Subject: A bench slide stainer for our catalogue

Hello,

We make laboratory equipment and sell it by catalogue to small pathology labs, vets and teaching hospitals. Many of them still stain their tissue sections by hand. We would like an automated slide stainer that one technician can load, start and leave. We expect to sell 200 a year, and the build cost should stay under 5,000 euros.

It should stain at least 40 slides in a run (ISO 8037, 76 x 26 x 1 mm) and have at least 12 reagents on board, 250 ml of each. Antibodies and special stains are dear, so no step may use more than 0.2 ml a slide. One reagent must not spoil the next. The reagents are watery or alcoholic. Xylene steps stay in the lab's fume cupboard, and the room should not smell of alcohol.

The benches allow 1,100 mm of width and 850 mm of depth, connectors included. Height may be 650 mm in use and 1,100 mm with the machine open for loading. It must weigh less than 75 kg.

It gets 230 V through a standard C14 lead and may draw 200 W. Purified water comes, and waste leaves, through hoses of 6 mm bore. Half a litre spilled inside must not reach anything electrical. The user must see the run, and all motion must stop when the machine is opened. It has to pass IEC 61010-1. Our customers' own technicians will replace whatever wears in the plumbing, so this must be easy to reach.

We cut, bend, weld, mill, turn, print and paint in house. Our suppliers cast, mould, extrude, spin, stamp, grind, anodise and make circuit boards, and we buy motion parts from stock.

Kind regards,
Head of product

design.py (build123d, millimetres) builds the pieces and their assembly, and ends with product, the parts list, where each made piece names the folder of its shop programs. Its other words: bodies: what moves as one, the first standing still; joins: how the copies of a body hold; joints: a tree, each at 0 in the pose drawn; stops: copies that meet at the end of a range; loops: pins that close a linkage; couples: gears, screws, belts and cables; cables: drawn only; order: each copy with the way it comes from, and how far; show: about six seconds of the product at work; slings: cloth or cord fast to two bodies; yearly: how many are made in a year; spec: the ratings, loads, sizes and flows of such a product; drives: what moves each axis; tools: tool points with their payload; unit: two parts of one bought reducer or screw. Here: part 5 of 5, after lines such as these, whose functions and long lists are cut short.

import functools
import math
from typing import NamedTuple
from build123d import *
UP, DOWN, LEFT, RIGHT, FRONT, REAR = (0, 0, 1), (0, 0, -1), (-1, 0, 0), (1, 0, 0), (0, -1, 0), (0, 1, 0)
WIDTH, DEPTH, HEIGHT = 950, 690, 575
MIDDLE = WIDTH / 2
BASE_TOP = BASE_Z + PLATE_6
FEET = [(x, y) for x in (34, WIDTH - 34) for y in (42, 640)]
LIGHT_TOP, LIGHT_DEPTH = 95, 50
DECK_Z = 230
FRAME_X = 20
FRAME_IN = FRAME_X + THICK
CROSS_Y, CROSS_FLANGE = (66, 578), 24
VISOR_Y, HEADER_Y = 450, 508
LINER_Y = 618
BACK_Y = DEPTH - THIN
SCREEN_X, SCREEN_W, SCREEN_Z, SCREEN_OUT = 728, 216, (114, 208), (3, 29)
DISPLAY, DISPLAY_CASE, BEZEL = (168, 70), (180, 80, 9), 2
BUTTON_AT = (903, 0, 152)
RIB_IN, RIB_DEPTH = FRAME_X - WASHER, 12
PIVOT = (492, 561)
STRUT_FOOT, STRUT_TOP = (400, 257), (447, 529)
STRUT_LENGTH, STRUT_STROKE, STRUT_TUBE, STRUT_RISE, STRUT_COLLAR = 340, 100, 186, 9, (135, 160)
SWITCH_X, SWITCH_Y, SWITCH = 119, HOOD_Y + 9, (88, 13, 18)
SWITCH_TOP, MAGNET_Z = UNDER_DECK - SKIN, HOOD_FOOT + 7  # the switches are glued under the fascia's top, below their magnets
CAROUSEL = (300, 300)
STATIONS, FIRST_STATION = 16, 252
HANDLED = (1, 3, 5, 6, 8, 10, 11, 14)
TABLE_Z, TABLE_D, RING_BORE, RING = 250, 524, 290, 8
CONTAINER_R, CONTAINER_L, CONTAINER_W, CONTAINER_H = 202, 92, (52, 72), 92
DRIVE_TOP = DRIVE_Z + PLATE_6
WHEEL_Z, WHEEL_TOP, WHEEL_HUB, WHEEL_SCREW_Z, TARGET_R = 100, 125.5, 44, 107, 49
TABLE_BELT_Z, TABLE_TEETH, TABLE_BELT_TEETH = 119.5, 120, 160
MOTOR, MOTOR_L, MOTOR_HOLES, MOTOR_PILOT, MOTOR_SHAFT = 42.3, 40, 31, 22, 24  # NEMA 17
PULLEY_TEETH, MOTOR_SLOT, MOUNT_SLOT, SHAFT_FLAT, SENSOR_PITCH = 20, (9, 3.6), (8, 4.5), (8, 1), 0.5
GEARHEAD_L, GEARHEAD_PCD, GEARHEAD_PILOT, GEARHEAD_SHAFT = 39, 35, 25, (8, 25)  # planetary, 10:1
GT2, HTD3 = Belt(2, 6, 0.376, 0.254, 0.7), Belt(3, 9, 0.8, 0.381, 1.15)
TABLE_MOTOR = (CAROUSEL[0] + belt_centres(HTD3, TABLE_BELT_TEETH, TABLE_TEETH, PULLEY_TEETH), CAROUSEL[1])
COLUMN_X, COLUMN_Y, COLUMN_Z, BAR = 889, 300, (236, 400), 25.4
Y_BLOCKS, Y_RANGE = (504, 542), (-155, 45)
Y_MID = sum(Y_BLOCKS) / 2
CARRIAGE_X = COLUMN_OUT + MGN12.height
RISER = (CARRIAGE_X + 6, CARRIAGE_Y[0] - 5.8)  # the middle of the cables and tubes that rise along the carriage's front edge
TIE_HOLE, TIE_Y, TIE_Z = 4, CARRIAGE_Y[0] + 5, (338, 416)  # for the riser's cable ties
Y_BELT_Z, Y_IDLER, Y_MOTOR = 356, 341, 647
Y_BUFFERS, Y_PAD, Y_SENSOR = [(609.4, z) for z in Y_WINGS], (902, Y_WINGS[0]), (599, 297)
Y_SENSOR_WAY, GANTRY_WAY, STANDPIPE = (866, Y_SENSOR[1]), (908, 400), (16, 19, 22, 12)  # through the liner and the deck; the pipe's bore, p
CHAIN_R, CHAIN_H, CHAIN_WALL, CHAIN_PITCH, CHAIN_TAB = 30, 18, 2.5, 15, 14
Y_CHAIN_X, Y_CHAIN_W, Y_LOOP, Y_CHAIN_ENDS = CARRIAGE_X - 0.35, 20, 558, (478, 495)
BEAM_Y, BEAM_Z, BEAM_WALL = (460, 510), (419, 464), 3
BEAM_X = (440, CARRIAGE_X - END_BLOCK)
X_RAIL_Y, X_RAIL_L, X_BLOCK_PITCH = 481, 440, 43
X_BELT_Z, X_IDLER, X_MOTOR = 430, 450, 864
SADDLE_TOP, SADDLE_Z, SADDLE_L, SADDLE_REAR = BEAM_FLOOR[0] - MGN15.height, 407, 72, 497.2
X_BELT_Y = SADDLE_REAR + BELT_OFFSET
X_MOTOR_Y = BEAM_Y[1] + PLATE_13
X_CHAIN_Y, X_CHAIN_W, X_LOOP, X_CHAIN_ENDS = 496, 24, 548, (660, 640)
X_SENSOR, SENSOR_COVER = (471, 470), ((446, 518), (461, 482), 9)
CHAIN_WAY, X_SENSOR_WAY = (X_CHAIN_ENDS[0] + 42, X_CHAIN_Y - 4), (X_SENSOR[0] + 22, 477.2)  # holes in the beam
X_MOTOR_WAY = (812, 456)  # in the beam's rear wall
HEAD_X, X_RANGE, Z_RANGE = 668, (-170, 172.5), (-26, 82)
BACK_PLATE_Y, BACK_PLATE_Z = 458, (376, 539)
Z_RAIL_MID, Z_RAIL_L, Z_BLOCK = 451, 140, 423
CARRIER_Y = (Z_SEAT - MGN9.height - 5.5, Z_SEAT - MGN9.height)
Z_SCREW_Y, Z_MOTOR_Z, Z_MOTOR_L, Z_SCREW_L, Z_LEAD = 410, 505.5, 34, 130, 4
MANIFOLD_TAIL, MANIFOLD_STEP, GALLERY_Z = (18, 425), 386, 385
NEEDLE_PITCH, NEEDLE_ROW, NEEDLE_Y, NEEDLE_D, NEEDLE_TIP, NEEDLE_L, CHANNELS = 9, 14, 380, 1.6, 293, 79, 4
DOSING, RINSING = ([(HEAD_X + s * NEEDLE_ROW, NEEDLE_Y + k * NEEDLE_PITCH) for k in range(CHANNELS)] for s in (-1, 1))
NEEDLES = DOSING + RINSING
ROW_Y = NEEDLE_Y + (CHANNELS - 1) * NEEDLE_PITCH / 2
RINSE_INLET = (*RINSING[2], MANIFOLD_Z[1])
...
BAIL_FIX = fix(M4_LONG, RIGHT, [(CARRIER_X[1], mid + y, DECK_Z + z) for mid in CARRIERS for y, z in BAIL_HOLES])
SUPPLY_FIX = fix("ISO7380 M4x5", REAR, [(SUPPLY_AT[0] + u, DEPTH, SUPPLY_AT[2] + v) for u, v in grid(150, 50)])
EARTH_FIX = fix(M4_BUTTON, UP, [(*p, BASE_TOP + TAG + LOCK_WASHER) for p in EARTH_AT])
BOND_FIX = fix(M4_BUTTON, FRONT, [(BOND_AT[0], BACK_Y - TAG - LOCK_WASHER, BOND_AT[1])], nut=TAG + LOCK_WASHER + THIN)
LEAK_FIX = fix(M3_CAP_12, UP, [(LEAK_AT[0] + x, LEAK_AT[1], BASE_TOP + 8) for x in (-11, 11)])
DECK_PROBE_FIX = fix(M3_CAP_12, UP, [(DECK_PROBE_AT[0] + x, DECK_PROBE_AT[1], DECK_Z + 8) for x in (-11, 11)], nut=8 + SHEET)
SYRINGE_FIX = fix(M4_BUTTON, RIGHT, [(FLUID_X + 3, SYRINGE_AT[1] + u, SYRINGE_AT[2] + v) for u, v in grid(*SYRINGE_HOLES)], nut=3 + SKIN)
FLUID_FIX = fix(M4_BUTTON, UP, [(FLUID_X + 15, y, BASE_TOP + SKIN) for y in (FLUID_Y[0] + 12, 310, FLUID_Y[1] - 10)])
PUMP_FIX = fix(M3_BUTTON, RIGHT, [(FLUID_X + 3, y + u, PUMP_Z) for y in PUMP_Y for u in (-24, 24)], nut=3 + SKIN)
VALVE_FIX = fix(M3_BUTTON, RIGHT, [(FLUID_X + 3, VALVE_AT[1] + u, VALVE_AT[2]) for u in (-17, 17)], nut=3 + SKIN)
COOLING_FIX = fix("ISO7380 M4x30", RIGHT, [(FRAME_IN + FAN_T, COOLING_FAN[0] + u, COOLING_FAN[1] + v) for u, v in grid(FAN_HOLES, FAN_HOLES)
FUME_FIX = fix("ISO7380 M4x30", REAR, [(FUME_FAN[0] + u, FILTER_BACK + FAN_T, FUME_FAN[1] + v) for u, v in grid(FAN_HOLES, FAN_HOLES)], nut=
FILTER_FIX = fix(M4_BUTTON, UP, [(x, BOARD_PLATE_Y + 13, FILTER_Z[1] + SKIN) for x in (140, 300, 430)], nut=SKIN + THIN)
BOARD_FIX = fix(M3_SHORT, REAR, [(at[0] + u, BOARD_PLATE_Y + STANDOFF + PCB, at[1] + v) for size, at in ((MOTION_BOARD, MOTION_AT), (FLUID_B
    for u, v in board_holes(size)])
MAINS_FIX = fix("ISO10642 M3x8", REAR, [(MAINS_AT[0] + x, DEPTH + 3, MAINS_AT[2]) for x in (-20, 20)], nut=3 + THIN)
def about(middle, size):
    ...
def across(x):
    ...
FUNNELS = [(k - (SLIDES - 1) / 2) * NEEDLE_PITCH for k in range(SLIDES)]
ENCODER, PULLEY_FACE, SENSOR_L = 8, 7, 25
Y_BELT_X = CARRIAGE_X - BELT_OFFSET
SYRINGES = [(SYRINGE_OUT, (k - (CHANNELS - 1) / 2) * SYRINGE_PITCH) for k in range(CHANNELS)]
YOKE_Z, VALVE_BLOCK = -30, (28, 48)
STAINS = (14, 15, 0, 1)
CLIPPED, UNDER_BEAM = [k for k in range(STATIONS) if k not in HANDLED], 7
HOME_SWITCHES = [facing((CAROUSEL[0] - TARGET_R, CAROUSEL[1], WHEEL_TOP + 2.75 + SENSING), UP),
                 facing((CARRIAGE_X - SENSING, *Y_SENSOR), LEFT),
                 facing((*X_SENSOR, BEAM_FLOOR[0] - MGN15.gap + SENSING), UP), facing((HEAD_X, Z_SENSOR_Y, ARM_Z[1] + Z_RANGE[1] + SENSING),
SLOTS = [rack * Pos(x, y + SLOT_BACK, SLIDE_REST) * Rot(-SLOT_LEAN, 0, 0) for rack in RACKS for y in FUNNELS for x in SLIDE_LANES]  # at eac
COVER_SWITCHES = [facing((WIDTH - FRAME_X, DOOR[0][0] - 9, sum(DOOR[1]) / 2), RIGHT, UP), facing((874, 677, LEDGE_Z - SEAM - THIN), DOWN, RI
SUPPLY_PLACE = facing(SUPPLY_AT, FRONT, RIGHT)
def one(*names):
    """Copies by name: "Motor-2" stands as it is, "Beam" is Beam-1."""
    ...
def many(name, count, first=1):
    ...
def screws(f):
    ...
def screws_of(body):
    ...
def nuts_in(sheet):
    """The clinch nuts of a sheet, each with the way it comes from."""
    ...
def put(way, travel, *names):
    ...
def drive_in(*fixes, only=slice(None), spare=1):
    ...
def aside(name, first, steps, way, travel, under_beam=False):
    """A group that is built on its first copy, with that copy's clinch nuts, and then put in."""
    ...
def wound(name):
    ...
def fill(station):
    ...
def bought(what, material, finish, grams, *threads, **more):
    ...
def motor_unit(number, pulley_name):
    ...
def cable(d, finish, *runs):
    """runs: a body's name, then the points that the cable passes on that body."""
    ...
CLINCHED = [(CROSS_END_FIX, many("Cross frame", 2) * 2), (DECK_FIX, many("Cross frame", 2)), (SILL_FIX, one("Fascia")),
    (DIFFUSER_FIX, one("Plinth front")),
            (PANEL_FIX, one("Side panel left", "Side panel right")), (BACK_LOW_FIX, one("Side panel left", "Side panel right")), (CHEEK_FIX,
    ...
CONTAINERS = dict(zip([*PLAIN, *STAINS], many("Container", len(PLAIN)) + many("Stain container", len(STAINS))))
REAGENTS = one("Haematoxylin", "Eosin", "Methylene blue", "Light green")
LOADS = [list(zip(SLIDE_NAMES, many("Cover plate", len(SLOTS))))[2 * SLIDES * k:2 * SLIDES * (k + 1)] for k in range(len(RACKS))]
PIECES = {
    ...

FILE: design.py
    **{f"{name} slide": bought("microscope slide 76 x 26 x 1", "glass", finish, 4.9, prop=True)
        for name, finish in (("Pink", "#d878c0 plastic"), ("White", "#e4ecf4 plastic"), ("Blue", "#5c9cd0 plastic"))},
    **{name[:-2]: bought("stain, 290 ml", "water", f"{colour} plastic", 290, prop=True) for name, colour in zip(REAGENTS, ("#20202a", "#c8309c", "#1c58c8", "#2c8890"))},
}

BODIES = {
    "frame": one("Base plate"),
    "carousel": [*one("Carousel shaft", "Bearing spacer", "Wheel spacer", "Carousel wheel", "End washer", "V-ring", "Stud", "Carousel hub", "Carousel plate", "Pocket ring",
        "Hub cover", "Drive post-5"), *REAGENTS,
                 *many("Bearing inner ring", 2), *CONTAINERS.values(), *many("Container handle", len(HANDLED)), *many("Container clip", len(CLIPPED)), *screws_of("carousel")],
    "carousel rotor": one("Carousel motor shaft", "Carousel pulley", "Pulley screw-1"),
    "y rotor": one("Motor shaft-1", "Pulley-1", "Pulley screw-2"),
    "y idler": one("Idler-1"),
    "beam": [*one("Y carriage", "Belt anchor-1", "Beam", "End block", "End cap", "X motor plate", "Sensor cover", "Wear strip", "X pad", "X rail", "X idler pin",
        "X idler shim", "X belt", "X chain",
                  "Motor-2", "Home switch-3", "Switch nut-3", "Buffer-2"), *many("Y block", 4), *many("Cable tie", len(TIE_Z)), *screws_of("beam")],
    "x rotor": one("Motor shaft-2", "Pulley-2", "Pulley screw-3"),
    "x idler": one("Idler-2"),
    "head": [*one("Saddle", "Belt anchor-2", "Back plate", "Chain shelf", "Z bracket", "Head cover", "Head side left", "Head side right", "Z rail", "Z motor", "Home switch-4",
        "Switch nut-4"),
             *many("X block", 2), *many("Tube guide", 2), *many("Insert", 2, 5), *screws_of("head")],
    "z screw": one("Z screw"),
    "needles": [*one("Z block", "Z nut", "Z carrier", "Manifold", "Rinse barb"), *many("Needle sleeve", len(NEEDLES)), *many("Needle", len(NEEDLES)), *many("Tube fitting", CHANNELS),
        *screws_of("needles")],
    "plunger": one("Syringe plunger"),
    "hood": [*one("Hood", "Hood stiffener", "Handle"), *[copy for name in ("Hood magnet", "Hood rib", "Strut lug", "Handle post", "Handle washer", "Pivot bush") for copy in many(name, 2)],
             *many("Strut stud", 2, 3), *many("Hood washer", 4), *screws_of("hood")],
    **{f"{side} strut {part}": [f"Strut {part}-{k}"] for k, side in ((1, "left"), (2, "right")) for part in ("tube", "rod")},
}

JOINS = [
    *[[nut, sheet, "press"] for sheet in dict.fromkeys(sheet for f, sheets in CLINCHED for sheet in sheets) for nut, way in nuts_in(sheet)],
    *[[copy, "Board plate-1", "press"] for copy in many("Standoff", len(BOARD_FIX.seats))],
    *[[copy, host, "press"] for copy, host in zip(many("Insert", 6), ["Screen pod-1"] * 4 + ["Head cover-1"] * 2)],  # set hot
    *[[copy, "Base plate-1", "press"] for copy in many("Foot bush", len(FEET))],  # knurled, and set with a riveter
    *[[f"Bearing {ring_} ring-{k}", seat, "press"] for k in (1, 2) for ring_, seat in (("outer", "Bearing housing-1"), ("inner", "Carousel shaft-1"))],
    *[[*one(a, b), "glue"] for a, b in (("Light strip", "Diffuser"), ("Screen bezel", "Screen pod"), ("Touch screen", "Screen bezel"), ("Inlet filter", "Liner"),
        ("Climate sensor", "Liner"),
                                        ("Wear strip", "Beam"), ("X pad", "End block"), ("Y pad", "Front post"), ("Hood stiffener", "Hood"))],
    *[[f"{a}-{k}", f"{b}-1", "glue"] for k in (1, 2) for a, b in (("Hood pad", "Fascia"), ("Hood switch", "Fascia"), ("Hood magnet", "Hood stiffener"))],
    *[[f"Cover {part}-{k}", host, "glue"] for part, hosts in (("switch", one("Side frame right", "Rear panel", "Base plate")), ("magnet", one("Service door", "Rear cover", "Base hatch")))
      for k, host in enumerate(hosts, 1)],
    *[[copy, "Hood-1", "glue"] for copy in many("Hood rib", 2)],  # with elastic foam tape, whose thickness is left out
    *[[copy, "Deck-1", "weld"] for copy in one("Deck collar", "Standpipe", "Sump", *many("Sump end", 2))],
    *[[copy, "Sump-1", "weld"] for copy in one("Drain spigot", *many("Sump end", 2))], *[[copy, "Rinse trough-1", "weld"] for copy in many("Trough end", 2)],
    *[join for k, side in ((1, "left"), (2, "right")) for join in ([f"Clinch nut M6-{k}", f"Side frame {side}-1", "press"], [f"Pivot bush-{k}", f"Hood rib-{k}", "press"],
        [f"Post dowel-{k}", "Base plate-1", "press"], [f"Rail pin-{k}", "Y plate-1", "press"], [f"Tube guide-{k}", f"Head side {side}-1", "glue"])],
    *[[copy, "Y carriage-1", "tie"] for copy in many("Cable tie", len(TIE_Z))],
    ["V-ring-1", "Carousel shaft-1", "press"],  # stretched on
    *[[f"Needle-{k + 1}", f"Needle sleeve-{k + 1}", "weld"] for k in range(len(NEEDLES))],  # by laser
    *[[copy, "Carousel plate-1", "rests"] for copy in CONTAINERS.values()],
    *[[f"Container clip-{n + 1}", CONTAINERS[k], "snap"] for n, k in enumerate(CLIPPED)],
    *[[copy, CONTAINERS[k], "rests"] for copy, k in zip(REAGENTS, STAINS)],
    *[["Rinse trough-1", copy, "rests"] for copy in many("Bay rail", 2)],
    *[[copy, "Deck-1", "rests"] for copy in many("Soak box", 2) + many("Rack", 2) + many("Bath carrier", 2)],
    *[[f"Bath-{k}", f"Bath carrier-{k}", "rests"] for k in (1, 2)],
    *[[*pair, "rests"] for k, load in enumerate(LOADS, 1) for glass, plate in load for pair in ((glass, f"Rack-{k}"), (plate, f"Rack-{k}"), (plate, glass))],
]


def joint(name, kind, on, moves, at, axis, span=None, **more):
    return {"name": name, "type": kind, "on": on, "moves": moves, "at": list(at), "axis": list(axis), **({"range": list(span)} if span else {}), **more}


RAISED = {"z": Z_RANGE[1]}
STRUT_X = dict(zip(("left", "right"), across(RIB_IN - STRUT_RISE)))

JOINTS = [
    joint("carousel", "hinge", "frame", "carousel", (*CAROUSEL, TABLE_Z), UP),
    joint("carousel rotor", "hinge", "frame", "carousel rotor", (*TABLE_MOTOR, TABLE_BELT_Z), UP),
    # The needles reach every slide, both baths, the wash well, the trough, and the container at the carousel's right.
    joint("y", "slide", "frame", "beam", (CARRIAGE_X, Y_MID, Y_BELT_Z), REAR, Y_RANGE, after=RAISED),
    joint("y rotor", "hinge", "frame", "y rotor", (Y_BELT_X, Y_MOTOR, Y_BELT_Z), RIGHT),
    joint("y idler", "hinge", "frame", "y idler", (Y_BELT_X, Y_IDLER, Y_BELT_Z), RIGHT),
    joint("x", "slide", "beam", "head", (HEAD_X, X_RAIL_Y, SADDLE_TOP), RIGHT, X_RANGE, after=RAISED),
    joint("x rotor", "hinge", "beam", "x rotor", (X_MOTOR, X_BELT_Y, X_BELT_Z), FRONT),
    joint("x idler", "hinge", "beam", "x idler", (X_IDLER, X_BELT_Y, X_BELT_Z), FRONT),
    joint("z", "slide", "head", "needles", (HEAD_X, CARRIER_Y[1], Z_BLOCK), UP, Z_RANGE),
    joint("z screw", "hinge", "head", "z screw", (HEAD_X, Z_SCREW_Y, Z_MOTOR_Z), DOWN),
    joint("syringe", "slide", "frame", "plunger", Vector(SYRINGE_AT) + (SYRINGE_OUT, 0, YOKE_Z), DOWN, about(0, SYRINGE_STROKE)),
    joint("hood", "hinge", "frame", "hood", (MIDDLE, *PIVOT), LEFT, (0, HOOD_OPEN), holds_by=["Strut tube-1", "Strut rod-1"]),
    *[joint(f"{side} strut swing", "hinge", "frame", f"{side} strut tube", (x, *STRUT_FOOT), RIGHT) for side, x in STRUT_X.items()],
    *[joint(f"{side} strut", "slide", f"{side} strut tube", f"{side} strut rod", (x, *STRUT_TOP), STRUT_WAY,
        (STRUT_LENGTH - STRUT_STROKE - STRUT_NOW, STRUT_LENGTH - STRUT_NOW)) for side, x in STRUT_X.items()],
]

# The gallery's plug and the rinsing needles' sleeves go in with PTFE thread sealant. Medium thread lock holds the other set screws, the stud, the
# struts' studs, the hood's pivots, and the screws of the carousel's drive and of the gantry that clamp metal to metal. Neither is drawn
NEEDLE_SLIDE = [
    *aside("manifold", "Manifold", [*drive_in(PLUG_FIX), put(UP, 6, *many("Tube fitting", CHANNELS), "Rinse barb")], DOWN, 10), *drive_in(MANIFOLD_FIX),
    *[step for k in range(1, len(NEEDLES) + 1) for step in aside(f"needle {k}", f"Needle sleeve-{k}", [put(DOWN, 16, f"Needle-{k}")], DOWN, 6)],
]
HEAD = [
    put(FRONT, 10, "Z rail"), *drive_in(Z_RAIL_FIX), put(DOWN, 60, "Z block"), *drive_in(Z_STOP_FIX),
    put(FRONT, 10, "Z carrier"), *drive_in(Z_BLOCK_FIX), put(UP, 10, "Z nut"), *drive_in(NUT_FIX),
    *aside("z drive", "Z bracket", [put(UP, Z_SCREW_L + 5, "Z motor", "Z screw"), *drive_in(Z_MOTOR_FIX), put(DOWN, 20, "Home switch-4"),
        put(UP, 9, "Switch nut-4")], UP, 45), *drive_in(BRACKET_FIX),
    put(REAR, 10, "Chain shelf"), *drive_in(SHELF_FIX),
]
BEAM = [
    put(FRONT, 5, "Wear strip"), put(UP, 25, "Home switch-3"), put(UP, 4, "Switch nut-3"), put(UP, 10, "Sensor cover"), *drive_in(SENSOR_COVER_FIX, BEAM_FACE_FIX),
    *aside("x idler", "X idler pin", [put(REAR, 11, "Idler-2"), put(REAR, 2, "X idler shim")], DOWN, 25), *drive_in(X_IDLER_FIX),
    put(DOWN, 30, "X rail"), *drive_in(X_RAIL_FIX), put(RIGHT, 270, "X block-1"), put(RIGHT, 230, "X block-2"),
    put(DOWN, 28, "Buffer-2"), put(LEFT, 10, "End cap"), *drive_in(END_CAP_FIX),
    *aside("saddle", "Saddle", [put(REAR, 10, "Belt anchor-2"), *drive_in(X_ANCHOR_FIX)], DOWN, 15), *drive_in(X_BLOCK_FIX),
    *aside("end block", "End block", [put(LEFT, 5, "X pad")], RIGHT, 10), put(RIGHT, 10, "Y carriage"), *drive_in(BEAM_FIX), put(LEFT, 10, "Belt anchor-1"),
        *drive_in(Y_ANCHOR_FIX),
    *aside("x drive", ["Motor-2", "Motor shaft-2"], [*motor_unit(3, "Pulley-2"), put(FRONT, 30, "X motor plate"), *drive_in(X_MOTOR_FIX)], REAR, 20), wound("X belt"),
        *drive_in(X_MOUNT_FIX),
    *aside("head", "Back plate", HEAD, FRONT, 60), *drive_in(BACK_PLATE_FIX), *NEEDLE_SLIDE,
    *aside("left head side", "Head side left", [put(RIGHT, 5, "Tube guide-1")], LEFT, 15), *aside("right head side", "Head side right", [put(LEFT, 5, "Tube guide-2")], RIGHT, 15),
    *drive_in(HEAD_SIDE_FIX),
    *aside("head cover", "Head cover", [put(REAR, 5, "Insert-5", "Insert-6")], UP, 155), *drive_in(HEAD_COVER_FIX),
    put(LEFT, 30, "X chain"), *drive_in(X_CHAIN_FOOT_FIX, X_CHAIN_FIX), put(DOWN, 20, "Y chain"), *drive_in(Y_CHAIN_FIX),
    {"put": many("Cable tie", len(TIE_Z)), "in_place": "tied"},
]
COLUMN = [
    put(LEFT, 10, "Rear post"), *drive_in(REAR_POST_FIX), *aside("front post", "Front post", [put(REAR, 8, "Y pad")], FRONT, 40), *drive_in(FRONT_POST_FIX),
    put(LEFT, 22, "Home switch-2"), put(LEFT, 8, "Switch nut-2"), put(RIGHT, 8, *many("Rail pin", 2)),
    put(RIGHT, 10, "Y rail-1", "Y rail-2"), *drive_in(Y_RAIL_FIX), put(REAR, 190, "Y block-1", "Y block-3"), put(REAR, 150, "Y block-2", "Y block-4"), put(RIGHT, 8, "Buffer-1", "Buffer-3"),
    *aside("y idler", "Y idler pin", [put(LEFT, 15, "Idler-1"), put(LEFT, 5, "Y idler spacer")], RIGHT, 20), *drive_in(Y_IDLER_FIX),
    *aside("y drive", ["Motor-1", "Motor shaft-1"], motor_unit(2, "Pulley-1"), LEFT, 30), *drive_in(Y_MOTOR_FIX),
    *aside("beam", "Beam", BEAM, RIGHT, 30), *drive_in(Y_BLOCK_FIX, Y_CHAIN_FOOT_FIX), wound("Y belt"),
]
CAROUSEL_DRIVE = [
    put(UP, 10, "Bearing housing"), *drive_in(HOUSING_FIX), put(UP, 14, "Bearing outer ring-2", "Bearing inner ring-2"), put(UP, 125, "Carousel shaft"),
        put(DOWN, 110, "Bearing spacer"),
    put(DOWN, 50, "Bearing outer ring-1", "Bearing inner ring-1"), put(DOWN, 36, "Wheel spacer"), put(UP, 12, "Home switch-1"), put(UP, 16, "Switch nut-1"),
    *aside("wheel", "Carousel wheel", drive_in(TARGET_FIX), DOWN, 30), put(DOWN, 5, "End washer"), *drive_in(WHEEL_FIX, WHEEL_SET_FIX),
    *aside("carousel motor", ["Carousel motor", "Carousel motor shaft"], motor_unit(1, "Carousel pulley"), UP, 30), wound("Carousel belt"), *drive_in(TABLE_MOTOR_FIX),
]
ORDER = [
    {"put": ["Base plate-1"]},
    put(DOWN, 20, *many("Foot bush", len(FEET))), put(UP, 8, *many("Post dowel", 2)),
    *[step for k, side, way in ((1, "left", RIGHT), (2, "right", LEFT)) for step in aside(f"{side} frame", f"Side frame {side}-1", [put(way, 3, f"Clinch nut M6-{k}")], UP, 10)],
        *drive_in(FRAME_FIX), put(RIGHT, 10, "Fan-1"),
        *drive_in(COOLING_FIX),
    *[step for k in (1, 2) for step in aside(f"cross frame {k}", f"Cross frame-{k}", [], UP, 200)], *drive_in(CROSS_FOOT_FIX, CROSS_END_FIX),
    put(UP, 10, *many("Deck post", 2), *many("Drive post", 4)), *drive_in(POST_FOOT_FIX),
    *aside("carousel drive", "Drive plate", CAROUSEL_DRIVE, UP, 60), *drive_in(DRIVE_FIX), put(RIGHT, 20, "Cover switch-1"), put(UP, 20, "Cover switch-3"),
    *aside("hatch", "Base hatch", [put(UP, 10, "Cover magnet-3")], DOWN, 10), *drive_in(HATCH_FIX),
    put(UP, 10, *many("Earth tag", 2), "Leak probe"), put(UP, 5, *many("Lock washer", 2)), *drive_in(EARTH_FIX, LEAK_FIX),
    *aside("fluidics", "Fluid bracket-1", [put(RIGHT, 50, *many("Pump", 2), "Valve", "Bracket grommet"), put(RIGHT, 75, "Syringe drive", "Syringe plunger"),
                                           *drive_in(SYRINGE_FIX, PUMP_FIX, VALVE_FIX)], UP, 10), *drive_in(FLUID_FIX),
    *aside("front plinth", "Plinth front-1", [], FRONT, 50), put(DOWN, 60, "Plinth corner left", "Plinth corner right"), *drive_in(PLINTH_FRONT_FIX, PLINTH_CORNER_FIX),
    *aside("light", "Diffuser", [put(REAR, 5, "Light strip")], UP, 10),
    *aside("fascia", "Fascia-1", [*aside("screen", "Screen pod", [put(REAR, 5, *many("Insert", 4)),
        *aside("bezel", "Screen bezel", [put(-SCREEN.z_axis.direction, 10, "Touch screen")], SCREEN.z_axis.direction, 12)], FRONT, 10),
                                  *drive_in(POD_FIX), put(FRONT, 35, "Start button", "Start button lens"), put(REAR, 32, "Start button nut"),
                                      put(UP, 5, "Hood pad-1", "Hood pad-2"), put(DOWN, 25, *many("Hood switch", 2))], UP, 175), *drive_in(DIFFUSER_FIX),
    *[step for side, way in (("left", LEFT), ("right", RIGHT)) for name in ("Side panel", "Cheek")
        for step in aside(f"{name} {side}".lower(), f"{name} {side}-1", [], way, 25)], *drive_in(PANEL_FIX, CHEEK_FIX, spare=6),
    *aside("door", "Service door", [put(LEFT, 10, "Cover magnet-1")], RIGHT, 10), *drive_in(DOOR_FIX),
    put(DOWN, 50, "Plinth side left", "Plinth side right"), put(DOWN, 50, "Plinth rear"), *drive_in(PLINTH_SIDE_FIX, PLINTH_REAR_FIX),
    *[step for k in range(1, 5) for step in aside(f"foot {k}", f"Foot-{k}", [put(UP, 32, f"Foot nut-{k}")], DOWN, 25)],
    *aside("deck", "Deck-1", [put(UP, 20, "Deck collar", "Standpipe"), *aside("sump", "Sump", [put(UP, 30, *many("Sump end", 2)), put(-SPIGOT.z_axis.direction, 5, "Drain spigot")], DOWN, 10),
                              ], UP, 60),
    put(UP, 10, *many("Bay rail", 2), "Bay plate", "Wash well", "Leak probe-2"),
        *drive_in(DECK_FIX, SILL_FIX, DECK_POST_FIX, RAIL_FIX, BAY_FIX, WELL_FIX, DECK_PROBE_FIX),
    *aside("trough", "Rinse trough", [put(UP, 40, *many("Trough end", 2))], UP, 60),
    put(UP, 30, "V-ring"), put(UP, 25, "Carousel hub"), *drive_in(HUB_SET_FIX), put(UP, 10, "Stud"),
    *aside("table", "Carousel plate", [put(UP, 10, "Pocket ring"), *drive_in(RING_FIX)], UP, 30), *drive_in(TABLE_FIX), put(UP, 10, "Drive post-5"), put(UP, 115, "Hub cover"),
        *drive_in(COVER_FIX),
    *[{"put": [f"Side pane-{k}"], "path": [[0, 0, 1.5], [inward, 0, 0], [0, 0, 350]]} for k, inward in ((1, 5), (2, -5))],
    *drive_in(PANE_FIX), put(LEFT, 10, "Pane knob-1", "Pane knob-3", "Pane clamp-1"),
        put(RIGHT, 10, "Pane knob-2", "Pane knob-4", "Pane clamp-2"),
    *aside("gantry", "Y plate", COLUMN, UP, 220), *drive_in(COLUMN_FOOT_FIX), {"put": one("Y cover"), "path": [[0, -80, 0], [0, 0, 350]]}, *drive_in(Y_COVER_FIX),
    {"put": [CONTAINERS[UNDER_BEAM]], "path": [[0, 0, 12], [-120, 40, 0], [0, 0, 250]]},
    *[step for n, k in enumerate(HANDLED) for step in aside(f"container {k}", CONTAINERS[k],
        [*fill(k), put(UP, 5, f"Container handle-{n + 1}"), *drive_in(GRIP_FIX, only=slice(2 * n, 2 * n + 2))], UP, 12)],
    put(UP, 12, *[CONTAINERS[k] for k in CLIPPED if k != UNDER_BEAM]), *[step for k in CLIPPED for step in fill(k)], put(UP, 12, *many("Container clip", len(CLIPPED))),
    *[step for k in (2, 1) for step in aside(f"box {k}", f"Soak box-{k}", [put(UP, 5, f"Box handle-{k}"), *drive_in(BOX_FIX, only=slice(2 * k - 2, 2 * k))], UP, 5, k == 2)],
    *[step for k, load in enumerate(LOADS, 1) for step in aside(f"rack {k}", f"Rack-{k}", [put(UP, 20, f"Rack handle-{k}"), *drive_in(RACK_FIX, only=slice(2 * k - 2, 2 * k)),
        *[put(SLOTS[0].z_axis.direction, 32, *copies) for copies in zip(*load)]], UP, 5)],
    *[step for k in (2, 1) for step in aside(f"baths {k}", f"Bath carrier-{k}", [put(UP, 20, f"Carrier handle-{k}"), *drive_in(BAIL_FIX, only=slice(2 * k - 2, 2 * k)),
        put(UP, 15, f"Bath-{k}")], UP, 5, k == 2)],
    *aside("liner", "Liner-1", [put(FRONT, 10, "Tube duct", "Climate sensor", *many("Liner grommet", 3)), *drive_in(DUCT_FIX, LINER_FACE_FIX), put(REAR, 5, "Inlet filter")], UP, 340),
        *drive_in(LINER_FIX),
    *aside("boards", "Board plate", [put(FRONT, 11, *many("Standoff", len(BOARD_FIX.seats)), "Bracket grommet-2"), put(REAR, 10, "Motion board", "Fluid board"), *drive_in(BOARD_FIX),
                                     *aside("filter", "Filter duct-1", [put(REAR, 10, "Fan-2"), *drive_in(FUME_FIX)], DOWN, 10), *drive_in(FILTER_FIX),
                                         put(FRONT, 30, "Carbon pad")], REAR, 70), *drive_in(BOARD_PLATE_FIX),
    put(UP, 45, "Hinge block left", "Hinge block right"), *drive_in(BLOCK_FIX),
    *aside("header", "Header", [put(REAR, 10, "Lamp"), *drive_in(LAMP_FIX)], UP, 50), *drive_in(HEADER_FIX), *aside("roof", "Roof-1", [], UP, 50), *drive_in(ROOF_FIX),
    *aside("back", "Rear panel-1", [put(REAR, 30, "Mains inlet", *many("Union", 2)), *drive_in(MAINS_FIX), put(FRONT, 25, *many("Union nut", 2)),
                                    put(DOWN, 20, "Cover switch-2"), put(FRONT, 5, "Power supply"), *drive_in(SUPPLY_FIX),
                                    put(FRONT, 5, "Earth tag-3"), put(FRONT, 5, "Lock washer-3"), *drive_in(BOND_FIX)], REAR, 35), *drive_in(BACK_LOW_FIX),
    *aside("rear cover", "Rear cover", [put(UP, 10, "Cover magnet-2")], REAR, 15), *drive_in(BACK_HIGH_FIX, BACK_TOP_FIX),
    *aside("hood", "Hood", [put(REAR, 10, "Hood stiffener"), put(REAR, 10, *many("Hood magnet", 2)),
                            *[step for k, way in ((1, LEFT), (2, RIGHT)) for step in aside(f"rib {k}", f"Hood rib-{k}", [put(-Vector(way), 8, f"Pivot bush-{k}", f"Strut lug-{k}")], DOWN, 15)],
                            *drive_in(LUG_FIX), *[step for k in (1, 2) for step in aside(f"post {k}", f"Handle post-{k}", [put(REAR, 18, f"Hood washer-{k}")], FRONT, 18)],
                            put(FRONT, 5, "Handle"), put(REAR, 5, *many("Hood washer", 2, 3)), put(REAR, 5, *many("Handle washer", 2)), *drive_in(HANDLE_FIX)], UP, 60),
    put(LEFT, 30, "Hood pivot-1"), put(RIGHT, 30, "Hood pivot-2"),
    # The struts go on with the hood propped open, at their full length: each stud turns in its socket, and is screwed in by its hexagon
    *[step for k, way in ((1, LEFT), (2, RIGHT)) for step in aside(f"strut {k}", [f"Strut tube-{k}", f"Strut rod-{k}", f"Strut stud-{k}", f"Strut stud-{k + 2}"],
        [put(-Vector(way), 12, f"Washer M6-{k}")], way, 12)],
]


def socket(board, name):
    (u, v), at = (MOTION_PLUGS[name], MOTION_AT) if board == "motion" else (FLUID_PLUGS[name], FLUID_AT)
    return at[0] - u, BOARD_PLATE_Y + STANDOFF + PCB, at[1] + v


def plug(board, name, aside=0):
    """A cable's last points: up behind the boards, and into that socket."""
    x, seat, z = socket(board, name)
    y = 664 if z < MOTION_AT[1] else 674
    return "frame", (x + aside, y, 260), (x + aside, y, z - 26), (x + aside, y - 8, z - 6), (x + aside, seat, z)


def rearward(x, z):
    """Through a window of the rear cross frame."""
    return (x, CROSS_Y[1] - 20, z), (x, CROSS_Y[1] + 30, z)


def from_front(x, z, lane):
    """Through both cross frames, under the sump."""
    return (x, CROSS_Y[0] - 4, z), (x, CROSS_Y[0] + 25, z), (lane, 130, UNDER_SUMP), (lane, 450, UNDER_SUMP), *rearward(lane, UNDER_SUMP)


def in_the_riser(u, v):
    return RISER[0] + u, RISER[1] - 0.9 * v


def up_the_column(u, v):
    """From under the deck through the standpipe and the Y chain, and up the carriage's front edge; u across, v inward in the loop."""
    (x, y), r, z = (GANTRY_WAY[0] + u, GANTRY_WAY[1] - v), CHAIN_R - CHAIN_H / 2 - v, DECK_Z + CHAIN_R
    loop = [(x + 2.5, Y_LOOP + r * math.sin(a), z - r * math.cos(a)) for a in map(math.radians, range(0, 181, 45))]
    riser = in_the_riser(u, v)
    return ("frame", (x, y, 190), (x, y, DECK_Z), (x, y, z + v), (x, y + 30, z + v), (x + 2.5, Y_CHAIN_ENDS[0] - 22, z - r), (x + 2.5, Y_CHAIN_ENDS[0], z - r), *loop,
            "beam", (x + 2.5, Y_CHAIN_ENDS[1] + 21, z + r), (x + 4, riser[1], z + r), (*riser, z + r + 30), (*riser, TIE_Z[1]))


def in_the_beam(x, u, v):
    """The riser's rows lie side by side in the hollow."""
    return x, 488 + u - 2.3 * v, 456


def into_the_beam(u, v):
    x, y = in_the_riser(u, v)
    return *up_the_column(u, v), (x, y, 428), (894 + u, y, 456 + u / 2), in_the_beam(BEAM_X[1] - 30, u, v)


def to_the_head(u, v, x, high=524):
    """On through the X chain and the back plate, x from the head's middle."""
    y, r, z, hole = X_CHAIN_Y + u, CHAIN_R - CHAIN_H / 2 + v, BEAM_Z[1] + CHAIN_R, CHAIN_WAY[0]
    loop = [(X_LOOP - r * math.sin(a), y, z - r * math.cos(a)) for a in map(math.radians, range(0, 181, 45))]
    return (*into_the_beam(u, v), (hole + 30, y - 4, 456), (hole + 8 - v, y - 4, 456), (hole - 7 - v, y - 4, BEAM_Z[1] + 4.5), (hole - 22, y - 2, z - r),
        (X_CHAIN_ENDS[0], y, z - r), *loop,
            "head", (X_CHAIN_ENDS[1], y, z + r), (HEAD_X + max(x, -13), y, z + r + 2), (HEAD_X + x, 472, high), (HEAD_X + x, BACK_PLATE_Y, high))


def arch(a, b, z, way):
    """A half circle over (1) or under (-1) two points at that height."""
    return [(a[0] + (b[0] - a[0]) * k, a[1] + (b[1] - a[1]) * k, z + way * math.dist(a, b) * math.sqrt(k - k * k)) for k in (0, 0.15, 0.5, 0.85, 1)]


def down_the_head(x, drop, leg, end):
    """Down at the rear, up through the guide, and over a loop to the needles. The loop rolls, and stays 2 under the bracket at the top of the stroke."""
    high = (GUIDE_Z[1] + end[2] + (end[2] + Z_RANGE[1] + 2 - GUIDE_Z[1]) + 2) / 2
    return ((x + math.copysign(3, HEAD_X - x), drop + 2, 521), (x, drop, 510), *arch((x, drop), (x, leg), GUIDE_Z[0] - 1, -1), (x, leg, GUIDE_Z[1]), *arch((x, leg), end[:2], high, 1),
            "needles", (*end[:2], end[2] + 2), end)


def from_board(name, x, z):
    return "frame", *plug("motion", name)[:0:-1], *rearward(x, z)[::-1]


def port(side):
    x, y, z = Vector(VALVE_AT) + (0, VALVE_PORTS * side, 0)
    return (x + 60, y, z), (x + 30, y, z)


def stub(pump, side):
    x, y = FLUID_X + 14, PUMP_Y[pump] + 9 * side
    return (x, y, PUMP_Z - 60), (x, y, PUMP_Z - 29)


def on(place, *points):
    return [tuple((place * Pos(p)).position) for p in points]


UNDER_SUMP, LEAD_Z = 182, SWITCH_TOP - SWITCH[2] / 2
TERMINALS = [on(SUPPLY_PLACE, (-100, 40 - 12 * k, 16), (-100, 40 - 12 * k, 50)) for k in range(5)]
EARTH = [((x, y + 22, 60), (x, y + 11, BASE_TOP + TAG)) for x, y in EARTH_AT]
SYRINGE_IN = on(Pos(SYRINGE_AT), *[(SYRINGE_OUT, y, sum(VALVE_BLOCK) / 2) for y in (72, 42)])
SYRINGE_PORTS = [on(Pos(SYRINGE_AT), (x, y, VALVE_BLOCK[1]), (x, y, VALVE_BLOCK[1] + 16 + 2 * k)) for k, (x, y) in enumerate(SYRINGES[::-1])]
CORD, HOSE = "black rubber", "white plastic"

# Supply rails: 230 V from the inlet (two-pole switch, 4 A fuse) to the power supply; earth to the base plate, the rear panel and the supply, each on its own screw.
#   24 V, 14.6 A from the supply to the motion board (10 A fuse). Resettable fuses feed the hood circuit and the home switches (0.2 A each), the
#   screen (0.5 A) and the fluid board (1.5 A). 5 V, 1 A for logic and encoders comes from the board's converter.
#   The drives' 24 V (5 A fuse) passes a relay, whose coil runs through the switches of the hood, the service door, the rear cover
#   and the hatch and through the latching start and stop button, and then a
#   transistor that the controller turns on softly. Either cuts the four motors, the syringe pump, the rinse pump and the valve. The controller
#   reads the hood, the coil and the relay's output: the contact closes without load, and a welded one keeps the transistor off.
#   A second relay, whose coil runs through the same five switches but not the button, feeds the waste pump and both fans. The controller reads
#   its output too: it turns them on only after the contact has closed, and keeps them off if it is welded.
# Motion board: four DRV8825 modules (1.5 A a phase) for the carousel, Y, X and Z motors, each on one cable, the first three with an encoder; inputs for
#   four home switches; serial lines and 24 V for the touch screen and the syringe pump.
# Fluid board, on one cable from the motion board: low-side switches for two pumps (0.4 A), the valve (0.1 A), two fans (0.1 A), the
#   lamp and the light strip (0.2 A); inputs for the leak probes on the deck and the base plate, and the climate sensor. No axis has a brake.
CABLES = [
    *[cable(2.6, f"{colour} plastic", "frame", (MAINS_AT[0] + u, DEPTH - 24, MAINS_AT[2] + 12), (MAINS_AT[0] + u, 638 + u, MAINS_AT[2] + 12), *terminal[::-1])
      for colour, u, terminal in zip(("brown", "blue"), (-7, 7), TERMINALS)],
    cable(2.6, "#70b030 plastic", "frame", (MAINS_AT[0], DEPTH - 24, MAINS_AT[2] - 12), (140, 645, 120), (215, 635, 100), *rearward(240, 90)[::-1], *EARTH[0]),
    cable(2.6, "#70b030 plastic", "frame", (MAINS_AT[0], DEPTH - 24, MAINS_AT[2] - 12), (140, 652, 135), (BOND_AT[0], 672, 145), (BOND_AT[0], BACK_Y - TAG, BOND_AT[1] + 11)),
    cable(2.6, "#70b030 plastic", "frame", *TERMINALS[2], *rearward(EARTH_AT[1][0], 110)[::-1], *EARTH[1]),
    *[cable(3, f"{colour} plastic", "frame", *terminal, (700, 640, terminal[1][2]), *plug("motion", "supply", 2.5 - 5 * k))
      for k, (colour, terminal) in enumerate(zip(("red", "black"), TERMINALS[3:]))],
    cable(5, CORD, "frame", socket("motion", "link"), (MOTION_AT[0] - 90, 665, 482), (FLUID_AT[0] + 56, 665, 469), socket("fluid", "link")),
    cable(5, CORD, *from_board("carousel", 420, 170), (TABLE_MOTOR[0], 380, 215), (TABLE_MOTOR[0], TABLE_MOTOR[1] + MOTOR / 2 + 5, DRIVE_TOP + GEARHEAD_L + 43.5)),
    cable(5, CORD, "frame", *plug("motion", "y")[:2:-1], (790, 680, 372), (825, 684, 358), (COLUMN_X - 43.5, Y_MOTOR + MOTOR / 2 + 5, Y_BELT_Z)),
    cable(4, CORD, *from_board("x", 848, 180), (850, 510, 180), (900, 470, 170), *into_the_beam(2, -3), in_the_beam(X_MOTOR_WAY[0] + 21, 2, -3), in_the_beam(X_MOTOR_WAY[0] - 2.4, 2, -3),
        *[(X_MOTOR_WAY[0] - 2.4, X_MOTOR_Y + y, X_MOTOR_WAY[1]) for y in (-2, 26)], (914, X_MOTOR_Y + 43.5, 460), (914, X_MOTOR_Y + 43.5, X_BELT_Z), (X_MOTOR + MOTOR / 2 + 5, X_MOTOR_Y + 43.5, X_BELT_Z)),
    cable(4, CORD, *from_board("z", 854, 172), (856, 510, 172), (904, 470, 162), *to_the_head(-2, -3, -12, 521), (HEAD_X - 12, 440, 521), (HEAD_X - 2, 435, 524),
        (HEAD_X, Z_SCREW_Y + MOTOR / 2 + 2.5, Z_MOTOR_Z + Z_MOTOR_L - 8)),
    cable(2.4, CORD, *from_board("carousel home", 400, 180), (262, 380, 185), (CAROUSEL[0] - TARGET_R, CAROUSEL[1] + 6, 175),
        tuple((HOME_SWITCHES[0] * Pos(0, 0, SENSOR_L)).position)),
    cable(2.4, CORD, "frame", *plug("motion", "y home")[:1:-1], (700, 674, 330), (Y_SENSOR_WAY[0], 655, Y_SENSOR[1]), (Y_SENSOR_WAY[0], *Y_SENSOR),
        tuple((HOME_SWITCHES[1] * Pos(0, 0, SENSOR_L)).position)),
    cable(2.4, CORD, *from_board("x home", 850, 165), (852, 510, 165), (908, 470, 155), *into_the_beam(-2.5, 0.5), (X_SENSOR[0] + 40, 478, 456),
        (X_SENSOR_WAY[0] + 3, X_SENSOR_WAY[1], 456), (X_SENSOR_WAY[0] - 2, X_SENSOR_WAY[1], BEAM_Z[1] + 4), (X_SENSOR[0] + 10, 472, 469.5),
        tuple((HOME_SWITCHES[2] * Pos(0, 0, SENSOR_L)).position)),
    cable(2.4, CORD, *from_board("z home", 855, 158), (857, 510, 158), (900, 470, 150), *to_the_head(0, 0.5, -16, 526), (652, 442, 526), (645.4, 428, 526), (645.4, 392, 526),
        (654, 381, 524), tuple((HOME_SWITCHES[3] * Pos(0, 0, SENSOR_L)).position)),
    *[cable(3, CORD, "frame", (end, SWITCH_Y, LEAD_Z), (lane, SWITCH_Y, LEAD_Z), (lane, CROSS_Y[0] - 4, UNDER_SUMP + 6),
            (lane, 450, UNDER_SUMP + 6), *rearward(lane, 185), *plug("motion", name))
      for end, lane, name in zip(across(SWITCH_X + SWITCH[0] / 2), (181, 769), ("left hood", "right hood"))],
    # The service door's switch is wired through the right hood switch, the hatch's through the left one
    cable(3, CORD, "frame", *on(COVER_SWITCHES[0], (44, 0, 6), (56.5, 0, 6)), (WIDTH - FRAME_X + 6, 50, 205), (900, SWITCH_Y, LEAD_Z),
          (WIDTH - SWITCH_X + SWITCH[0] / 2, SWITCH_Y, LEAD_Z)),
    cable(3, CORD, "frame", *on(COVER_SWITCHES[2], (-44, 0, 9)), (240, 195, 60), (110, 100, 140), (100, CROSS_Y[0] - 4, 150), (45, 35, 180), (45, SWITCH_Y, LEAD_Z),
          (SWITCH_X - SWITCH[0] / 2, SWITCH_Y, LEAD_Z)),
    cable(3, CORD, "frame", *on(COVER_SWITCHES[1], (-44, 0, 9)), (806, 658, 225), *plug("motion", "rear cover")),
    cable(5, CORD, "frame", tuple((SCREEN * Pos(0, 0, -DISPLAY_CASE[2])).position), *from_front(SCREEN_X, 158, 715), *plug("motion", "screen")),
    cable(4, CORD, "frame", (BUTTON_AT[0], 32, BUTTON_AT[2]), (890, 48, BUTTON_AT[2]), *from_front(865, BUTTON_AT[2], 760), *plug("motion", "button")),
    cable(5, CORD, "frame", (FLUID_X - SYRINGE_BODY[0], SYRINGE_AT[1], 150), (735, SYRINGE_AT[1], 150), (700, 450, 150), *rearward(715, 150), *plug("motion", "syringe")),
    *[cable(3, CORD, "frame", (FLUID_X - 48, y, PUMP_Z), (x, y, PUMP_Z), *rearward(x, PUMP_Z), (600, 650, 190), *plug("fluid", name))
      for x, y, name in zip((775, 783), PUMP_Y, ("rinse pump", "waste pump"))],
    cable(3, CORD, "frame", (FLUID_X + 11, VALVE_AT[1], VALVE_AT[2] + 38), (FLUID_X + 22, VALVE_WAY[0], VALVE_WAY[1] - 18), (FLUID_X + 22, *VALVE_WAY), (790, *VALVE_WAY),
          *rearward(790, 155), (590, 655, 170), *plug("fluid", "valve")),
    cable(3, CORD, "frame", (FRAME_IN + FAN_T, COOLING_FAN[0] + 20, COOLING_FAN[1] + 37), (75, 545, 161), *rearward(95, 190), (460, 625, 205), *plug("fluid", "cooling fan")),
    cable(3, CORD, "frame", (FUME_FAN[0] + FAN / 2, FILTER_BACK + 15, FUME_FAN[1] + 20), (420, 672, 365), *plug("fluid", "fume fan")[2:]),
    cable(3, CORD, "frame", (LAMP_LEAD[0], HEADER_Y + 30, LAMP_LEAD[1]), (LAMP_LEAD[0], LINER_Y + 12, LAMP_LEAD[1]), (680, 670, 530), (560, 675, 470), *plug("fluid", "lamp")[3:]),
    cable(3, CORD, "frame", (630, LIGHT_DEPTH + 2.5, 89), (630, CROSS_Y[0] + 25, 89), (630, 400, 89), *rearward(630, 89), (540, 655, 232), *plug("fluid", "light strip")),
    cable(3, CORD, "frame", (LEAK_AT[0], LEAK_AT[1] + 7, BASE_TOP + 4), (740, 356, 45), (680, 380, 55), (678, 460, 70), *rearward(645, 80), (522, 655, 232), *plug("fluid", "leak probe")),
    cable(3, CORD, "frame", (VAPOUR_AT[0], LINER_Y + 6, VAPOUR_AT[1] - 8), (VAPOUR_AT[0] + 4, 640, 496), (110, 660, 490), (420, 670, 460), *plug("fluid", "climate sensor")[3:]),
    cable(3, CORD, "frame", (DECK_PROBE_AT[0], DECK_PROBE_AT[1] + 7, DECK_Z + 4), (PROBE_WAY[0], 610, DECK_Z + 4), (PROBE_WAY[0], 610, PROBE_WAY[1] - 18), (PROBE_WAY[0], 610, PROBE_WAY[1]),
          (PROBE_WAY[0], 628, PROBE_WAY[1]), (PROBE_WAY[0], 660, PROBE_WAY[1]), *plug("fluid", "deck probe")[2:]),
    # Water: the valve leads it from the left union to the syringes, as their working liquid, or to the rinse pump, which feeds the rinsing needles.
    # Each syringe's own valve turns between the water and its dosing needle. It draws up to six doses of 0.15 ml behind an air gap, and they stay in its tube.
    # Hoses are 3 x 5 silicone, dosing tubes 1.6 x 1.0 PTFE; the 2.5 x 1.5 polyurethane rinse tube meets its pump in a short sleeve, which is left out
    cable(5, HOSE, "frame", (UNIONS[0][0], DEPTH - 22, UNIONS[0][2]), *rearward(UNIONS[0][0], 110)[::-1], (835, 510, 70), (905, 490, 65), (915, 430, 70), *port(0)),
    cable(5, HOSE, "frame", *port(1)[::-1], (905, 380, 125), (885, 335, 125), (880, 325, 182), *SYRINGE_IN),
    cable(5, HOSE, "frame", *port(-1)[::-1], (905, 375, 68), (870, 371, 68), *stub(0, 1)),
    cable(RINSE_TUBE, HOSE, "frame", *stub(0, -1)[::-1], (900, 350, 105), (912, 385, 160), *to_the_head(2.5, 0.5, 19, 526), (HEAD_X + 20, 452, 526),
          *down_the_head(HEAD_X + TUBE_LANE, TUBE_DROP - 1, GUIDE_Y - RINSE_LEG, (*RINSE_INLET[:2], RINSE_INLET[2] + BARB_H))),
    *[cable(DOSING_TUBE, HOSE, "frame", *outlet, (880 + 2 * k, 340, outlet[1][2]), (895 + 2 * k, 372, 175), *to_the_head(2 * k - 3, 4, -20, 519 + 2 * k), (HEAD_X - 20, 452, 519 + 2 * k),
            *down_the_head(HEAD_X - TUBE_LANE, TUBE_DROP + 1.8 * (1 - k), GUIDE_Y + leg, (*needle, MANIFOLD_STEP + FITTING_H)))
      for k, (outlet, leg, needle) in enumerate(zip(SYRINGE_PORTS, DOSING_LEGS, DOSING))],
    # Waste: all runs into the sump by its own weight, and the waste pump empties that through the right union. The deck's probe stops the run if it doesn't.
    cable(5, HOSE, "frame", *on(SPIGOT, (0, 0, 1 - SPIGOT_L), (0, 0, -60)), (815, 505, 100), (875, 497, 85), (885, 440, 65), *stub(1, -1)),
    cable(5, HOSE, "frame", *stub(1, 1)[::-1], (880, 485, 105), (840, 515, 115), *rearward(UNIONS[1][0], 115), (UNIONS[1][0], DEPTH - 22, UNIONS[1][2])),
]


def over(x, y, row=DOSING):
    """The head's place with that row's front needle over a point."""
    return {"x": x - row[0][0], "y": y - row[0][1]}


PICK_UP = {"x": CAROUSEL[0] + CONTAINER_R + 20 - HEAD_X, "y": CAROUSEL[1] - ROW_Y}  # outside the container's handle
LANES = [(RACK_X + x, RACK_ROWS[0] + FUNNELS[0]) for x in SLIDE_LANES]
LOWERED, IN_FUNNELS = {"z": Z_RANGE[0]}, {"z": DECK_Z + SLIDE_REST + SLIDE[2] - 6 - NEEDLE_TIP}
EMPTY, DOSE = -SYRINGE_STROKE / 2, 4.5  # 0.15 ml from a 6.5 bore

product = {
    "name": "Automated slide stainer",
    "yearly": 200,
    "pieces": PIECES,
    "bodies": BODIES,
    "joins": JOINS,
    "joints": JOINTS,
    "loops": [{"between": [f"{side} strut rod", "hood"], "at": [x, *STRUT_TOP], "axis": list(RIGHT)} for side, x in STRUT_X.items()],
    "couples": [
        {"follows": "carousel rotor", "drive": "carousel", "between": ["Carousel pulley-1", "Carousel wheel-1"], "belt": "Carousel belt-1"},
        *[couple for axis, k in (("y", 1), ("x", 2)) for couple in (
            {"follows": f"{axis} rotor", "drive": axis, "ratio": 360 / (PULLEY_TEETH * GT2.pitch), "between": [f"Pulley-{k}", f"Belt anchor-{k}"],
                "belt": f"{axis.upper()} belt-1"},
            {"follows": f"{axis} idler", "drive": f"{axis} rotor", "between": [f"Idler-{k}", f"Pulley-{k}"], "belt": f"{axis.upper()} belt-1"})],
        {"follows": "z screw", "drive": "z", "ratio": 360 / Z_LEAD, "between": ["Z screw-1", "Z nut-1"], "unit": True},
    ],
    "stops": [{"joint": name, "at": at, "between": one(a, b)} for name, at, a, b in (
        ("hood", 0, "Hood stiffener", "Hood pad"), ("hood", HOOD_OPEN, "Strut rod", "Strut tube"), ("y", Y_RANGE[0], "Y block-1", "Y pad"),
            ("y", Y_RANGE[1], "Y block-2", "Buffer-1"), ("y", Y_RANGE[1], "Y block-4", "Buffer-3"),
        ("x", X_RANGE[0], "X block-1", "Buffer-2"), ("x", X_RANGE[1], "X block-2", "X pad"), *[("z", end, "Z block", stop) for end, stop in zip(Z_RANGE, screws(Z_STOP_FIX))])],
    "slings": [["Y chain-1", "frame", "beam"], ["X chain-1", "beam", "head"]],  # drag chains, which roll along; the pads and buffers end the travel
    "drives": [
        {"joint": "carousel", "by": ["Carousel motor-1", "Carousel motor shaft-1"], "rated": 4, "peak": 8, "speed": 60},  # 60:1, with the current set to what the belt bears
        {"joint": "y", "by": ["Motor-1", "Motor shaft-1"], "rated": 26, "peak": 60, "speed": 200},
        {"joint": "x", "by": ["Motor-2", "Motor shaft-2"], "rated": 26, "peak": 60, "speed": 250},
        {"joint": "z", "by": ["Z motor-1", "Z screw-1"], "rated": 50, "peak": 100, "speed": 80},
        {"joint": "syringe", "by": ["Syringe drive-1", "Syringe plunger-1"], "rated": 100, "peak": 150, "speed": 15},
    ],
    "tools": [{"on": "Manifold-1", "at": [HEAD_X, ROW_Y, NEEDLE_TIP], "payload_kg": 0.5}],
    "cables": CABLES,
    "order": ORDER,
    "show": [{"move": move, "seconds": seconds} for move, seconds in (
        ({**RAISED, "syringe": EMPTY}, 1.1), ({**PICK_UP, "carousel": 360 - FIRST_STATION - 12 * 360 / STATIONS}, 2.8), (LOWERED, 1.4), ({"syringe": EMPTY + 6 * DOSE}, 1.9), (RAISED, 1.4),
        *[step for k, lane in enumerate(LANES) for step in ((over(*lane), 1 - 0.6 * k), (IN_FUNNELS, 0.8), ({"syringe": EMPTY + (5 - k) * DOSE}, 0.4), (RAISED, 0.8))],
        (over(*LANES[0], RINSING), 0.4), (IN_FUNNELS, 0.8), (RAISED, 0.8), (over(*WASH_BORES[0]), 0.6), (LOWERED, 1.4), ({"syringe": EMPTY}, 1.3), (RAISED, 1.4),
        ({"x": 0, "y": 0}, 0.8), ({"hood": HOOD_OPEN}, 1.5))],
    "spec": {"size": [WIDTH, None, HEIGHT], "grams": 60000, "volts": 230, "watts": 200,
             "flows": [{"of": "water", "bar": 1, "in": [x, y, z - 1], "out": [x, out, NEEDLE_TIP + 1], "bore": 1}
                       for x, y, z, out in ((*DOSING[0], MANIFOLD_STEP + FITTING_H, NEEDLE_Y), (*RINSE_INLET[:2], RINSE_INLET[2] + BARB_H, NEEDLE_Y))]},
}
